People who sort beads, miniatures, screws and craft supplies need a compartment organizer box that lies on a table while they work and goes back on a shelf afterwards. They look for the right part without opening the box, pick small items out with their fingers, and change the compartments as a collection changes. Some items are long, such as brushes or hooks, so neighbouring compartments must join up by hand, without tools, and separate again later.

The box has a lid that stays attached and lies back out of the way. Shut, the box gets carried in a bag in any position, and the contents must not mix. It is used indoors. It should keep household dust out but need not be watertight. Full boxes are stacked on the shelf.

This is a cheap product, sold in large numbers, so cost matters at every step. The choice of processes and suppliers is open.

| Need | Target or limit |
|---|---|
| Yearly volume | 100,000 boxes |
| Room on the shelf, shut | at most 400 x 260 x 70 mm |
| Empty mass | at most 550 g |
| Compartments | at least 20, each taking a 45 mm cube |
| Longest joined compartment | at least 300 mm |
| Contents | 2.5 kg, spread evenly |
| Carried shut, any position | 2 mm beads stay in their own compartments |
| Lid | opens at least 160° and stays there on a table |
| Finger force to fasten or release the lid | at most 30 N at each fastening |
| Life | 5,000 openings |
| Stack | three full boxes |

## Design

**1. What the loads ask for**

The contents weigh 25 N, about 1 N a compartment. There are three cases:
- Right way up and lifted by its ends, the floor carries 25 N.
- Upside down, the lid carries it. With the lid's own weight, four fastening points take about (25 + 1.3) / 4 = 7 N each.
- In a stack, the lowest lid carries two full boxes, 2 x 3 kg, or about 58 N.

These are small forces. Thin plastic will do if the shape supplies the stiffness.

**2. Six columns by four rows**

A 45 mm cube needs a row pitch of 54.5 mm once wall, draft and divider guides are counted: 46.6 mm stays clear between facing guides at the floor. Along the row the pitch is 57.5 mm, which leaves 11 mm for a fingertip beside the cube. At these pitches a seventh column would make the box 409 mm long and a fifth row 290 mm deep, both over the limits. Five columns would meet the count, but a joined row would be only 286 mm long, short of the 300 mm asked. Six columns make 24 compartments, 54 mm deep.

Stretching the box to fill the whole shelf room loses on mass: 475 g x (400 x 260) / (351 x 235) = 600 g.

**3. Fixed walls one way, loose dividers the other**

A loose grid in both directions would be more adjustable, but the floor would lose its stiffeners. As a 1.5 mm strip spanning 217 mm under 25 N, it calculates to over 30 mm of sag, far beyond what a box can allow. Three fixed long walls cut the span to 54.5 mm and the sag to 0.14 mm. Each wall, 54 mm deep, sags only about 0.2 mm over its length.

Twenty identical dividers cross the rows. With all five out, a row is 343 mm long at the floor. Moulding the cross walls in would save two million pieces a year, but nothing could then be joined.

**4. One plastic that folds, snaps and shows the contents**

Everything is unpigmented polypropylene, milky and half see-through. Polystyrene is clearer, but the latches fold on a film. Folding a 0.3 mm film through 75° over 1.5 mm strains its skin by 0.15 / 1.15 = 13%. Polypropylene survives that repeatedly; polystyrene cracks.

**5. A hinge without a rod or a slide in the mould**

A film hinge joining tray and lid would double the moulded area and so the press. A steel rod adds a piece and a fitting step. I choose two snap hinges, 85 mm each side of the middle.

Each has a 3 mm pin, 54 mm long, on four leaves of the lid. On the tray, two 6 mm cradles pass under and behind the pin, and an 8 mm hook between them passes over it. Because they are staggered, a straight-pull mould can form them. Each reaches 0.5 mm past the pin's centre, leaving a throat of 1.6 mm that faces up and back. The pin should press in at about 25 N a hinge, an estimate to be tested. It then runs in a 3.3 mm bore.

The axis lies 2 mm behind the lid's edge and 8 mm below the ledge on which the lid lands, so the lid swings right over and rests on the table at about 186°.

**6. Latches that are part of the lid**

Separate clips would add 200,000 pieces a year. Instead, two flaps hang from the front skirt on films 35 mm wide. Under 7 N a film sees 7 / (35 x 0.3) = 0.7 MPa.

Each flap's lip lies under a 14 mm catch bar on the tray. A barb 0.9 mm high and 8 mm wide clicks behind the bar's bead, so the film's spring cannot swing the flap out. The flap's neck is thinned to 1 mm so that it bows as the barb passes. A tab beyond the lip gives the fingertip its hold.

**7. Keeping beads apart under a thin lid**

A flat panel would need to be thick to stay flat. The 1.6 mm panel instead rises 1.5 mm toward a sunk field of 286 x 160 mm, whose step stiffens it. The field lies 0.1 mm above walls and dividers. Around it, 1 mm ribs under the raised margin close the gap over each wall and divider line.

The skirt overlaps the rim by 7 mm and lands on the ledge, which makes a dust labyrinth. Two nubs stand 0.5 mm inside the front wall, so it cannot bow far inward from the skirt; four pegs stand as close inside the end walls.

**8. Dividers that stay put and still lift out**

Each is 1.2 mm thick, 52.3 mm wide at the top and 52.0 mm at the foot. The slots must widen upward to leave the mould: 1.4 mm at the floor, 2.3 mm at the rim. Small domed pips 20 mm up are 0.08 mm tight in the slot and take up that slack. Guide ribs stand 3 mm proud and overlap the plate's ends by 2.4 mm at the rim.

**9. Making**

At this volume every piece is injection moulded. There are no bought parts beyond label and bag.

- **Tray:** one cavity, hot nozzle under the middle of the floor. Flow to the farthest rim is about 205 + 54 = 260 mm, some 170 wall thicknesses. It parts at the ledge, and the outside narrows both ways from there. The ledge is broken at catches and claws, and drafted strips of wall there let the core reach down without slides. Deep faces have 0.5° of draft, which thickens the long walls from 1.0 to 1.9 mm at their roots.
- **Lid:** one cavity, hot nozzle in the middle of the field. Gaps between the leaves let steel reach the pins, and an 8 x 1.8 mm window in each flap lets it reach the barb. The flaps are flexed while warm.
- **Dividers:** moulded flat with a cold runner, ten to twenty cavities, so 100,000 to 200,000 shots a year. The gate is high on a side edge, where 0.6 mm of end play hides its vestige.
- Gate stubs on tray and lid are drilled off, leaving shallow dimples.

**10. Assembly**

1. Push twenty dividers into the tray from above.
2. Hold the lid open, lay its pins on the claws from above and behind, and press both hinges home.
3. Shut the lid, click both latches, label and bag.

**11. Check against the brief**

- Volume: met; 4,000 h a year leave 144 s for a tray or lid and at least 72 s for a shot of dividers, more than walls under 2 mm need.
- Room: met, 351 x 235 x 64 mm of 400 x 260 x 70 mm, over latched tabs, claws and the lid's stops.
- Mass: met, 475 g of 550 g.
- Compartments: met, 24 for the 20 asked; the cube passes even between guide ribs.
- Joined length: met, 343 mm for 300 mm; dividers pull out by hand at about 5 N.
- Contents, 2.5 kg: met by calculation for the floor (0.14 + 0.2 mm of sag, 3.5 mm free below) and the latch films (0.7 MPa, yield near 25 MPa); hinges and catches to be tested.
- Beads kept apart: met flat, with gaps of at most 1.2 mm; on edge to be tested, as full compartments also push sideways on the lid; **missed upside down**. The field bulges an estimated 0.3 to 0.6 mm per newton, so a few newtons of heavy parts open a 2 mm gap. A thicker lid would cost mass and money. Before release the field must instead get ribs on top that keep the gap under 2 mm with the full load on it, and the foot bead must be high enough to clear them, with the shut box still at most 70 mm high. The bead now leaves 3.7 mm over the field. The ribs' layout and height have still to be worked out, together with how far the lid's edges bow between the four fastenings; the model does not have these ribs yet.
- Lid opening: met, about 186° on a table for 160°.
- Finger force: to be tested; estimates are 17 N to fasten and 8 to 12 N to release.
- Life: to be tested, first at the films and at the corners of the flaps' windows, which peeling may strain for good and which then need rounding.
- Stack: met for load, 58 N over about 1.1 m of foot bead, some 0.04 MPa in the skirt. The lid's gentle slope alone would hardly locate the box above sideways, and 3 kg sliding off a shelf can hurt someone. Eight raised stops on the lid, each 20 mm long, therefore stand 1 mm inside the foot bead of the box above. The bead is 3.5 mm high, so they overlap it by 2.8 mm; a 1.5 mm bead would leave them less than 1 mm. Whether they are high enough is to be tested by pushing full boxes sideways.
- Dust: to be tested at latches and hinges, where the ledge is broken and leaves a 0.8 mm gap behind the skirt.
- Finding and picking small parts: to be tried with beads, through the milky lid and in the 54 mm deep cells.
- Cheap product: not costed; moulds, material, press time and assembly must be priced before release.

Weak spots still open:
- Opened off the table, the lid stops on the rear wall about 15 mm from the pins. Its front edge is 226 mm away, so more than about 5 N there may strain the hinges for good. The lid needs a stop farther from the pins.
- Pip friction is within moulding scatter. Some dividers will be held only by their weight and the shut lid; the sum for the field's ribs must allow for their drop.
- About 3.5 N outward on the open front rim can free a divider's top corner; the pips hold the plate in line until the slot returns. The rim needs stiffening.
- The lip bears on a flat only 0.4 mm deep and 8 mm wide; tolerances have still to be set against it.
- Plastic reaches each film about 37° off square from the single gate, which may shorten its life.
- The thick wall roots will show some sink.

design.py (build123d, millimetres) builds the pieces and their assembly, and ends with product, the parts list, where each made piece names the folder of its shop programs. Its other words: bodies: what moves as one, the first standing still; joins: how the copies of a body hold; joints: a tree, each at 0 in the pose drawn; after: joints that move first; holds_by: the pair that keeps a setting, or hand, or load; lifted: off the floor for this move; stops: copies that meet at the end of a range; order: each copy with the way it comes from, and how far; show: about six seconds of the product at work; comes_out: pulls right out; limbs: a latch, tab or flap that bends as part of its piece; carries: the load of its use; yearly: how many are made in a year; spec: the ratings, loads, sizes and flows of such a product.

FILE: design.py
"""Compartment organizer box: a tray, a hinged lid with two flap latches and twenty dividers, all moulded in translucent PP."""
from math import cos, radians, sin, tan

from build123d import *


# Cells
COLUMNS, ROWS = 6, 4
PITCH_X, PITCH_Y = 57.5, 54.5
STATIONS = [(i - COLUMNS / 2) * PITCH_X for i in range(1, COLUMNS)]
WEB_YS = [(i - ROWS / 2) * PITCH_Y for i in range(1, ROWS)]
ROW_YS = [(i + 0.5 - ROWS / 2) * PITCH_Y for i in range(ROWS)]
FITTING_XS = (-85, 85)  # hinges and latches

# Moulding
DRAFT = 0.5  # deep faces, in polished steel
LUG_DRAFT = 3  # lugs, where one mould half passes the other
SLOPE = tan(radians(DRAFT))
PLAY = 0.3  # running and sliding fits
ROOT = 0.5  # how far a lug reaches into its wall
DIMPLE_D, DRILL_POINT = 2.8, 118  # where the sprue is drilled off, in the middle of floor and lid

# Tray
WALL = 1.5
WEB_T = 1  # the three long walls, at their tops
TRAY_L = COLUMNS * PITCH_X - WEB_T + 2 * WALL
TRAY_W = ROWS * PITCH_Y - WEB_T + 2 * WALL
CORNER_R = 8
FLOOR_R = 0.7
RIM_R = 0.7  # leads the skirt over the rim
RIM_Z, LEDGE_Z = 59, 52
FOOT_H = 3.5  # the foot bead; in a stack it stands round the stops of the lid below
FLOOR_Z = FOOT_H + WALL
DEPTH = RIM_Z - FLOOR_Z
SPREAD = 2 * DEPTH * SLOPE  # what draft adds to a wall at its root
LEDGE_W, LEDGE_T = 2.2, 1.2
RIB_T, RIB_OUT = 0.8, 3  # slot ribs, at their tops
PAD_OUT = 0.3  # strips of wall over catches and claws
TRAY_GATE = -Plane.XY.offset(FOOT_H)

# Divider
DIVIDER_T = 1.2
GATE_ROOM = 0.6  # end play at the rim, where the gate's vestige stands up to 0.5 proud of a side edge
DIVIDER_W = PITCH_Y - WEB_T - 2 * GATE_ROOM
DIVIDER_FOOT_W = PITCH_Y - WEB_T - SPREAD - 2 * PLAY
DIVIDER_R = 2  # lower corners
SLOT_PLAY = 0.2  # at the floor
SLOT_W = DIVIDER_T + SLOT_PLAY + SPREAD  # at the rim
PIP_Y, PIP_IN, PIP_R, PINCH = 20, 1.2, 2, 0.08  # domed friction pips, low down where the walls stay put
PIP_H = (SLOT_PLAY + PINCH) / 2 + PIP_Y * SLOPE
GRIP_LENGTHS, GRIP_TOP, GRIP_PITCH = (26, 20, 14), 4.5, 3
GRIP_W, GRIP_H, GRIP_ANGLE = 1.6, 0.3, 30

# Lid; its z = 0 is the edge of the skirt
OPEN, LAID_BACK = 57, 204.5
LID_T, SKIRT_T, SKIRT_DRAFT = 1.6, 1.4, 1
SKIRT_LEAD = 0.5  # chamfer inside the skirt's edge
SEAL_GAP = 0.1  # over the tops of walls and dividers
EDGE_R = 2
LID_L, LID_W = TRAY_L + 2 * LEDGE_W, TRAY_W + 2 * LEDGE_W
CEILING = RIM_Z - LEDGE_Z + SEAL_GAP
CROWN = 1.5  # the margin rises so far to the field, which is sunk by as much
FIELD_L, FIELD_W, FIELD_R, STEP_ANGLE = 286, 160, 8, 30
SEAL_RIB_T, SEAL_RIB_GAP = 1, 4  # ribs under the margin end so far inside the lid's edge
PEG_D, PEG_H, PEG_Y, PEG_TAPER = 3, 3, 5, 10
NUB_T, NUB_L, NUB_H = 1.4, 4, 4
GUIDE_GAP = 0.5  # pegs and nubs to the tray's wall
STOP_L, STOP_T, STOP_H, STOP_GAP = 20, 1.4, 3, 1  # raised stops inside the foot bead of the box above
STOP_IN = WALL + LEDGE_Z * SLOPE + STOP_GAP  # from the tray's widest line
STOP_LEAN = (ROOT + STOP_H) * tan(radians(LUG_DRAFT))
LID_GATE = Plane.XY.offset(CEILING + LID_T)

# Hinges; side views are drawn about the pin
PIN_D, PIN_L, PIN_OUT = 3, 54, 2
HINGE_Y, HINGE_Z = LID_W / 2 + PIN_OUT, 44
PIN_DROP = LEDGE_Z - HINGE_Z
BORE_R = (PIN_D + PLAY) / 2
CLAW_T, BROW_R, KNEE_R = 2, 1.5, 3
CLAW_R = BORE_R + CLAW_T
CLAW_PAST = 0.5  # cradles and hook reach so far past the pin's centre; it snaps in between them from above and behind
CRADLE_X, CRADLE_W, HOOK_W, HINGE_PAD_W = 18, 6, 8, 46
GUSSET_T, GUSSET_H = 1.2, 5.5
LEAF_T, LEAF_H, END_PLAY = 2, 15, 0.5

# Latches
CATCH_W, CATCH_Z, CATCH_OUT, CATCH_T = 14, 39, 3.8, 1.6
BEAD_W, BEAD_H, BEAD_LEAD, LEAD_ANGLE = 1.3, 1.2, 0.9, 30  # under the catch
CATCH_PAD_W, LEDGE_GAP = 20, 28
FILM_T, FILM_L, FILM_R, FILM_OUT = 0.3, 2.2, 0.5, 2
FLAP_DROOP = 15
FLAP_PLACE = Pos(0, -LID_W / 2) * Rot(FLAP_DROOP, 0, 0) * Pos(0, -FILM_OUT)
FILM = FLAP_PLACE.position
FLAP_W, FLAP_L, KINK_W = 35, 17, 24
FLAP_T, NECK_T, NECK_L, NECK_BLEND = 1.5, 1, 9, 4  # the thin neck bows as the latch's spring
TAB_L, TAB_W, TAB_R, TAB_ANGLE = 6, 22, 2, 15
TIP_Y, TIP_Z = -FLAP_L - TAB_L * cos(radians(TAB_ANGLE)), TAB_L * sin(radians(TAB_ANGLE))
LIP_T, LIP_H, WING_H = 1.4, 4, 2.5
BARB_W, BARB_H, BARB_LAND = 8, 0.9, 0.3  # springs over the catch's bead
RAMP_ANGLE, HOLD_ANGLE = 17, 55  # to the lip, which makes 27 and 45 to the way that the barb swings
WINDOW_L = 1.8  # lets the mould reach the barb
LIP_Y = CATCH_Z - CATCH_T - BEAD_H - LEDGE_Z - FILM.Z  # the lip's bearing face, from the film; latched, it lies on the bead
BARB_Z = FILM.Y + TRAY_W / 2 + CATCH_OUT - BEAD_W
CREST_Z = BARB_Z - BARB_H / tan(radians(HOLD_ANGLE))


def outline(inset, z):
    """The tray's plan at height z, so far inside its widest line."""
    with BuildSketch(Plane.XY.offset(z)) as plan:
        RectangleRounded(TRAY_L - 2 * inset, TRAY_W - 2 * inset, CORNER_R - inset)
    return plan.sketch


def field(offset, z):
    """The lid's sunk field at height z, so far outside its edge."""
    with BuildSketch(Plane.XY.offset(z)) as plan:
        RectangleRounded(FIELD_L + 2 * offset, FIELD_W + 2 * offset, FIELD_R + offset)
    return plan.sketch


def lug(side_view, width, lean=LUG_DRAFT, rounds=()):
    """A prism of (y, z) corners, so wide at z = 0; its sides lean outward going up. Rounds are (corner, radius)."""
    reach = max(abs(v) for corner in side_view for v in corner) + 1
    heights = (min(z for _, z in side_view) - 1, max(z for _, z in side_view) + 1)
    edge = [(width / 2 + z * tan(radians(lean)), z) for z in heights]
    with BuildPart() as prism:
        with BuildSketch(Plane.YZ) as side:
            Polygon(*side_view, align=None)
            for corner, radius in rounds:
                fillet(side.vertices().sort_by_distance(corner)[0], radius)
        extrude(amount=width + reach, both=True)
        with BuildSketch(Plane.XZ):
            Polygon(*edge, *[(-x, z) for x, z in reversed(edge)], align=None)
        extrude(amount=reach, both=True, mode=Mode.INTERSECT)
    return prism.part


def dimple():
    """A gate's dimple in a face that looks up at z = 0."""
    with BuildPart() as point:
        Cone(0, DIMPLE_D / 2, DIMPLE_D / 2 / tan(radians(DRILL_POINT / 2)), align=(Align.CENTER, Align.CENTER, Align.MAX))
    return point.part


def pad(face_y, height, width):
    """A strip of wall from a lug up to the ledge, drafted toward the rim; it looks toward +y."""
    face = face_y + PAD_OUT
    return lug([(face_y - ROOT, 0), (face + height * SLOPE, 0), (face, height), (face_y - ROOT, height)], width)


def claws():
    """The tray's half of a hinge: two cradles under and behind the pin, which take the pull of the lid laid back, and a hook over it."""
    wall_y = TRAY_W / 2 - HINGE_Y
    root, knee, brow = wall_y - ROOT, (CLAW_R, -CLAW_R), (CLAW_PAST, CLAW_R)
    hook = [(root, 0), (CLAW_PAST, 0), brow, (root, CLAW_R)]
    cradle = [(root, 0), (CLAW_R, 0), knee, (-BORE_R - ROOT, -CLAW_R), (root, -GUSSET_H - ROOT)]
    nose = [(BORE_R, 0), (BORE_R, CLAW_PAST), (CLAW_R - CLAW_PAST, CLAW_PAST), (CLAW_R, 0)]
    gusset = [(root, 0), (-BORE_R - PLAY, 0), (wall_y + ROOT, -GUSSET_H), (root, -GUSSET_H)]
    with BuildPart() as hinge:
        add(pad(wall_y, PIN_DROP, HINGE_PAD_W))
        add(lug(hook, HOOK_W, -LUG_DRAFT, [(brow, BROW_R)]))
        with GridLocations(2 * CRADLE_X, 0, 2, 1):
            add(lug(cradle, CRADLE_W, LUG_DRAFT, [(knee, KNEE_R)]))
            add(lug(nose, CRADLE_W, -LUG_DRAFT))
        with GridLocations(HOOK_W - GUSSET_T, 0, 2, 1):
            add(lug(gusset, GUSSET_T, DRAFT))
        Cylinder(BORE_R, PIN_L, rotation=(0, 90, 0), mode=Mode.SUBTRACT)
    return hinge.part


def catch():
    """A bar with a bead under its edge; it stands on the wall at y = 0 and looks toward +y."""
    heel, low = CATCH_OUT - BEAD_W, -CATCH_T - BEAD_H
    bead = [(CATCH_OUT, low + BEAD_LEAD * tan(radians(LEAD_ANGLE))), (CATCH_OUT - BEAD_LEAD, low), (heel, low), (heel - BEAD_H / tan(radians(HOLD_ANGLE)), -CATCH_T)]
    with BuildPart() as bar:
        add(pad(0, LEDGE_Z - CATCH_Z, CATCH_PAD_W))
        add(lug([(-ROOT, 0), (CATCH_OUT, 0), *bead, (-ROOT, -CATCH_T)], CATCH_W))
    return bar.part


def make_tray():
    with BuildPart() as rib:
        with BuildSketch(Plane.XY.offset(FLOOR_Z)):
            Rectangle(RIB_T + SPREAD, WEB_T + 2 * RIB_OUT + SPREAD)
        extrude(amount=DEPTH, taper=DRAFT)
    with BuildPart() as rows:
        extrude(outline(WALL, RIM_Z), -DEPTH, taper=DRAFT)
        with BuildSketch(Plane.YZ):  # long walls
            with Locations(*[(y, FLOOR_Z) for y in WEB_YS]):
                Trapezoid(WEB_T + SPREAD, DEPTH, 90 - DRAFT, align=(Align.CENTER, Align.MIN))
        extrude(amount=TRAY_L / 2, both=True, mode=Mode.SUBTRACT)
        floor, upright, _ = rows.edges().group_by(lambda edge: round(edge.center().Z))
        fillet(floor + upright.filter_by_position(Axis.Y, WEB_YS[0] - WALL, WEB_YS[-1] + WALL), FLOOR_R)
        with GridLocations(PITCH_X, PITCH_Y, COLUMNS - 1, ROWS + 1):  # a pair of ribs makes each slot
            with GridLocations(SLOT_W + RIB_T, 0, 2, 1):
                add(rib.part, mode=Mode.SUBTRACT)
    with BuildPart() as tray:
        extrude(outline(0, LEDGE_Z), -LEDGE_Z, taper=DRAFT)
        fillet(tray.edges().group_by(Axis.Z)[0], FLOOR_R)
        extrude(outline(0, LEDGE_Z), RIM_Z - LEDGE_Z, taper=DRAFT)
        fillet(tray.edges().group_by(Axis.Z)[-1], RIM_R)
        with BuildSketch(Plane.XY.offset(LEDGE_Z)):  # ledge, broken at latches and hinges
            add(outline(-LEDGE_W, 0))
            for y, gap in ((-LID_W / 2, LEDGE_GAP), (LID_W / 2, PIN_L + LEDGE_W)):
                with Locations(*[(x, y) for x in FITTING_XS]):
                    Rectangle(gap, 2 * (LEDGE_W + ROOT), mode=Mode.SUBTRACT)
        extrude(amount=-LEDGE_T)
        extrude(outline(WALL + LEDGE_Z * SLOPE, 0), FOOT_H, taper=LUG_DRAFT, mode=Mode.SUBTRACT)  # leaves the foot bead
        with Locations(TRAY_GATE):
            add(dimple(), mode=Mode.SUBTRACT)
        with Locations(*[(x, HINGE_Y, HINGE_Z) for x in FITTING_XS]):
            add(claws())
        with Locations(*[Pos(x, -TRAY_W / 2, CATCH_Z) * Rot(0, 0, 180) for x in FITTING_XS]):
            add(catch())
        add(rows.part, mode=Mode.SUBTRACT)
    return tray.part


def hinge_pin():
    """The lid's half of a hinge: a pin on four leaves, with windows between them for the claws."""
    skirt, root = -PIN_OUT, -PIN_OUT - ROOT
    leaf = [(root, PIN_DROP), (skirt, PIN_DROP), (-PIN_D / 2, 0), (LEAF_T - PIN_D / 2, 0), (skirt + LEAF_T, PIN_DROP), (root, LEAF_H)]
    spans = [(HOOK_W / 2 + END_PLAY, CRADLE_X - CRADLE_W / 2 - END_PLAY), (CRADLE_X + CRADLE_W / 2 + END_PLAY, PIN_L / 2 - END_PLAY)]
    with BuildPart() as pin:
        Cylinder(PIN_D / 2, PIN_L, rotation=(0, 90, 0))
        for start, end in spans:
            with GridLocations(start + end, 0, 2, 1):
                add(lug(leaf, end - start, -LUG_DRAFT))
    return pin.part


def flap():
    """A latch flap, pointing to -y from the middle of its film hinge."""
    root, back, shear = FILM_OUT + ROOT, LIP_Y - LIP_T, tan(radians(FLAP_DROOP + LUG_DRAFT))
    ramp = (LIP_H + CREST_Z - BARB_LAND) * tan(radians(RAMP_ANGLE))
    barb = [(LIP_Y, BARB_Z), (LIP_Y + BARB_H, CREST_Z), (LIP_Y + BARB_H, CREST_Z - BARB_LAND), (LIP_Y + BARB_H - ramp, -LIP_H)]
    neck = [(0, FLAP_T), (0, NECK_T), (-NECK_L, NECK_T), (-NECK_L - NECK_BLEND, FLAP_T)]
    flare = FILM_L / 2 + FLAP_T * shear  # the groove's walls open wider than the flap droops
    with BuildPart() as latch:
        with BuildSketch(Plane.YZ) as side:
            Polygon((root, 0), (root, FLAP_T), *neck, (-FLAP_L, FLAP_T), (TIP_Y, TIP_Z + FLAP_T), (TIP_Y, TIP_Z), (-FLAP_L, 0), align=None)
            Polygon((-FILM_L / 2, FILM_T), (FILM_L / 2, FILM_T), (flare, FILM_T + FLAP_T), (-flare, FILM_T + FLAP_T), align=None, mode=Mode.SUBTRACT)
            fillet(side.vertices().group_by(Axis.Y)[1], FILM_R)
        extrude(amount=FLAP_W, both=True)
        with BuildSketch() as plan:
            edge = [(TAB_W / 2, TIP_Y - TIP_Z * shear), (KINK_W / 2, -FLAP_L), (FLAP_W / 2, -FILM_L / 2), (FLAP_W / 2, root)]
            Polygon(*edge, *[(-x, y) for x, y in reversed(edge)], align=None)
            fillet(plan.vertices().group_by(Axis.Y)[0], TAB_R)
        extrude(amount=TAB_L, dir=(0, shear, 1), mode=Mode.INTERSECT)
        add(lug([(LIP_Y, 0), (LIP_Y - WING_H * shear, -WING_H), (back, -WING_H), (back, 0)], CATCH_W))  # the lip's drafted wings
        add(lug([(LIP_Y, 0), *barb, (back, -LIP_H), (back, 0)], BARB_W))
        add(lug([(LIP_Y, 0), (LIP_Y + WINDOW_L, 0), (LIP_Y + WINDOW_L + FLAP_T * shear, FLAP_T), (LIP_Y, FLAP_T)], BARB_W), mode=Mode.SUBTRACT)
    return latch.part


def make_lid():
    top = CEILING + LID_T
    with BuildPart() as room:
        extrude(outline(SKIRT_T - LEDGE_W, 0), CEILING, taper=SKIRT_DRAFT)
        loft([room.faces().sort_by(Axis.Z)[-1], field(LID_T, CEILING + CROWN).face()], ruled=True)
        fillet(room.edges().filter_by_position(Axis.Z, CEILING - 0.01, CEILING + 0.01), EDGE_R - SKIRT_T)
        extrude(field(LID_T, CEILING + CROWN), -CROWN, taper=STEP_ANGLE, mode=Mode.SUBTRACT)
        with BuildSketch(Plane.XY.offset(CEILING)):  # ribs that close the gap over long walls and dividers
            with Locations(*[(0, y) for y in WEB_YS]):
                Rectangle(LID_L - 2 * SEAL_RIB_GAP, SEAL_RIB_T)
            with Locations(*[(x, 0) for x in STATIONS]):
                Rectangle(SEAL_RIB_T, LID_W - 2 * SEAL_RIB_GAP)
        extrude(amount=CROWN, mode=Mode.SUBTRACT)
    with BuildPart() as lid:
        extrude(outline(-LEDGE_W, 0), top, taper=SKIRT_DRAFT)
        loft([lid.faces().sort_by(Axis.Z)[-1], field(LID_T / 2, top + CROWN).face()], ruled=True)
        fillet(lid.edges().filter_by_position(Axis.Z, top - 0.01, top + 0.01), EDGE_R)
        extrude(field(0, top + CROWN), -CROWN, taper=STEP_ANGLE, mode=Mode.SUBTRACT)
        add(room.part, mode=Mode.SUBTRACT)
        chamfer(lid.faces().sort_by(Axis.Z)[0].inner_wires()[0].edges(), SKIRT_LEAD)
        with Locations(LID_GATE):
            add(dimple(), mode=Mode.SUBTRACT)
        with BuildSketch(Plane.XY.offset(CEILING)) as pegs:  # pegs astride the middle wall
            with GridLocations(TRAY_L - 2 * (WALL + GUIDE_GAP) - PEG_D, 2 * PEG_Y, 2, 2):
                Circle(PEG_D / 2)
        extrude(amount=ROOT)  # their straight roots meet the sloping margin
        extrude(pegs.sketch, -PEG_H, taper=PEG_TAPER)
        with Locations(*[(x, WALL + GUIDE_GAP - TRAY_W / 2, CEILING) for x in FITTING_XS]):  # nubs behind the front wall
            add(lug([(0, ROOT), (ROOT, -NUB_H), (ROOT + NUB_T, -NUB_H), (NUB_L, ROOT)], NUB_T))
        sides = ((0, TRAY_W), (90, TRAY_L), (180, TRAY_W), (270, TRAY_L))
        with Locations(*[Rot(0, 0, turn) * Pos(x, across / 2 - STOP_IN, top) for turn, across in sides for x in FITTING_XS]):  # two stops a side
            add(lug([(0, -ROOT), (-STOP_LEAN, STOP_H), (STOP_LEAN - STOP_T, STOP_H), (-STOP_T, -ROOT)], STOP_L, -LUG_DRAFT))
        with Locations(*[(x, HINGE_Y, -PIN_DROP) for x in FITTING_XS]):
            add(hinge_pin())
        with Locations(*[Pos(x, 0) * FLAP_PLACE for x in FITTING_XS]):
            add(flap())
    return lid.part


def make_divider():
    """Lies flat; y runs up from its lower edge."""
    with BuildPart() as pips:
        with Locations((0, 0, DIVIDER_T / 2 + PIP_H - PIP_R)):
            Sphere(PIP_R)
        split(bisect_by=Plane.XY.offset(DIVIDER_T / 2))
        mirror(about=Plane.XY)
    with BuildPart() as divider:
        with BuildSketch() as plate:
            foot = DIVIDER_FOOT_W / 2
            Polygon((-foot, 0), (foot, 0), (DIVIDER_W / 2, DEPTH), (-DIVIDER_W / 2, DEPTH), align=None)
            fillet(plate.vertices().group_by(Axis.Y)[0], DIVIDER_R)
        extrude(amount=DIVIDER_T / 2, both=True)
        with Locations((foot - PIP_IN, PIP_Y), (PIP_IN - foot, PIP_Y)):
            add(pips.part)
        with BuildSketch():  # grip lines on both faces
            for i, length in enumerate(GRIP_LENGTHS):
                with Locations((0, DEPTH - GRIP_TOP - i * GRIP_PITCH)):
                    SlotOverall(length, GRIP_W)
        extrude(amount=DIVIDER_T / 2 + GRIP_H, both=True, taper=GRIP_ANGLE)
    return divider.part


LID_PLACE = Pos(0, HINGE_Y, HINGE_Z) * Rot(-OPEN, 0, 0) * Pos(0, -HINGE_Y, PIN_DROP)
SLOTS = [Plane.YZ.location * Pos(y, FLOOR_Z, x) for y in ROW_YS for x in STATIONS]

if __name__ == "__main__":
    divider = make_divider()
    assembly = Compound(children=[
        Location() * make_tray(),  # Tray-1
        LID_PLACE * make_lid(),  # Lid-1
        *[slot * divider for slot in SLOTS],  # Divider
    ])

DIVIDERS = [f"Divider-{i + 1}" for i in range(len(SLOTS))]
LIFTED = DIVIDERS[2]
FLAPS = dict(zip(("left flap", "right flap"), FITTING_XS))

product = {
    "name": "Compartment organizer box, 24 cells",
    "yearly": 100000,
    "pieces": {
        "Tray": {"folder": "tray", "material": "PP", "finish": "clear"},
        "Lid": {"folder": "lid", "material": "PP", "finish": "clear"},
        "Divider": {"folder": "divider", "material": "PP", "finish": "white plastic"},  # unpigmented, milky and half see-through like tray and lid
    },
    "bodies": {"tray": ["Tray-1"], "lid": ["Lid-1"], "divider": [LIFTED]},
    "joins": [
        ["Lid-1", "Tray-1", "snap"],  # the hinge pins in their claws
        *[[name, "Tray-1", "rests"] for name in DIVIDERS if name != LIFTED],  # they stand on the floor and lift out; their pips add about 5 N of friction
    ],
    "joints": [
        {"name": "lid", "type": "hinge", "on": "tray", "moves": "lid", "at": [0, HINGE_Y, HINGE_Z], "axis": [-1, 0, 0],
         "range": [-OPEN, LAID_BACK - OPEN], "holds_by": "posed", "lifted": True},  # on a table the lid lies down at about 186 degrees
        {"name": "divider", "type": "slide", "on": "tray", "moves": "divider", "at": SLOTS[2].position, "axis": [0, 0, 1],
         "range": [0, RIM_Z], "comes_out": True, "holds_by": [LIFTED, "Tray-1"], "after": {"lid": 90 - OPEN}},
    ],
    "limbs": [
        {"name": name, "of": "Lid-1", "box": [[x - FLAP_W / 2 - 1, FILM.Y - FLAP_L - TAB_L - 1, -FLAP_L], [x + FLAP_W / 2 + 1, FILM.Y, TAB_L]],
         "at": (LID_PLACE * Pos(x, FILM.Y, FILM.Z)).position, "axis": [1, 0, 0],
         "range": [-FLAP_DROOP, 90 - FLAP_DROOP],  # flat to latched; the film also folds further up
         "after": {"lid": -OPEN}, "holds_by": [name, "Tray-1"]}  # flap, skirt and wall give about 0.8 as the barb clicks over
        for name, x in FLAPS.items()
    ],
    "stops": [
        {"joint": "lid", "at": -OPEN, "between": ["Lid-1", "Tray-1"]},
        {"joint": "lid", "at": LAID_BACK - OPEN, "between": ["Lid-1", "Tray-1"]},
        {"joint": "divider", "at": 0, "between": [LIFTED, "Tray-1"]},
    ],
    "carries": [{"on": ["Tray-1"], "newtons": 30}],
    "spec": {"size": [355, None, None], "grams": 475},
    "order": [
        {"put": ["Tray-1"]},
        {"put": DIVIDERS, "from": [0, 0, 1], "travel": RIM_Z},
        {"put": ["Lid-1"], "from": [0, 1, 1], "travel": 20},
    ],
    "show": [
        {"move": {"lid": 80}, "seconds": 1},
        {"move": {"divider": RIM_Z}, "seconds": 0.8},
        {"move": {"divider": 0}, "seconds": 0.7},
        {"move": {"lid": -OPEN}, "seconds": 1.3},
        {"move": dict.fromkeys(FLAPS, 90 - FLAP_DROOP), "seconds": 0.8},
        {"move": dict.fromkeys(FLAPS, 0), "seconds": 0.7},
        {"move": {"lid": 0}, "seconds": 0.8},
    ],
}
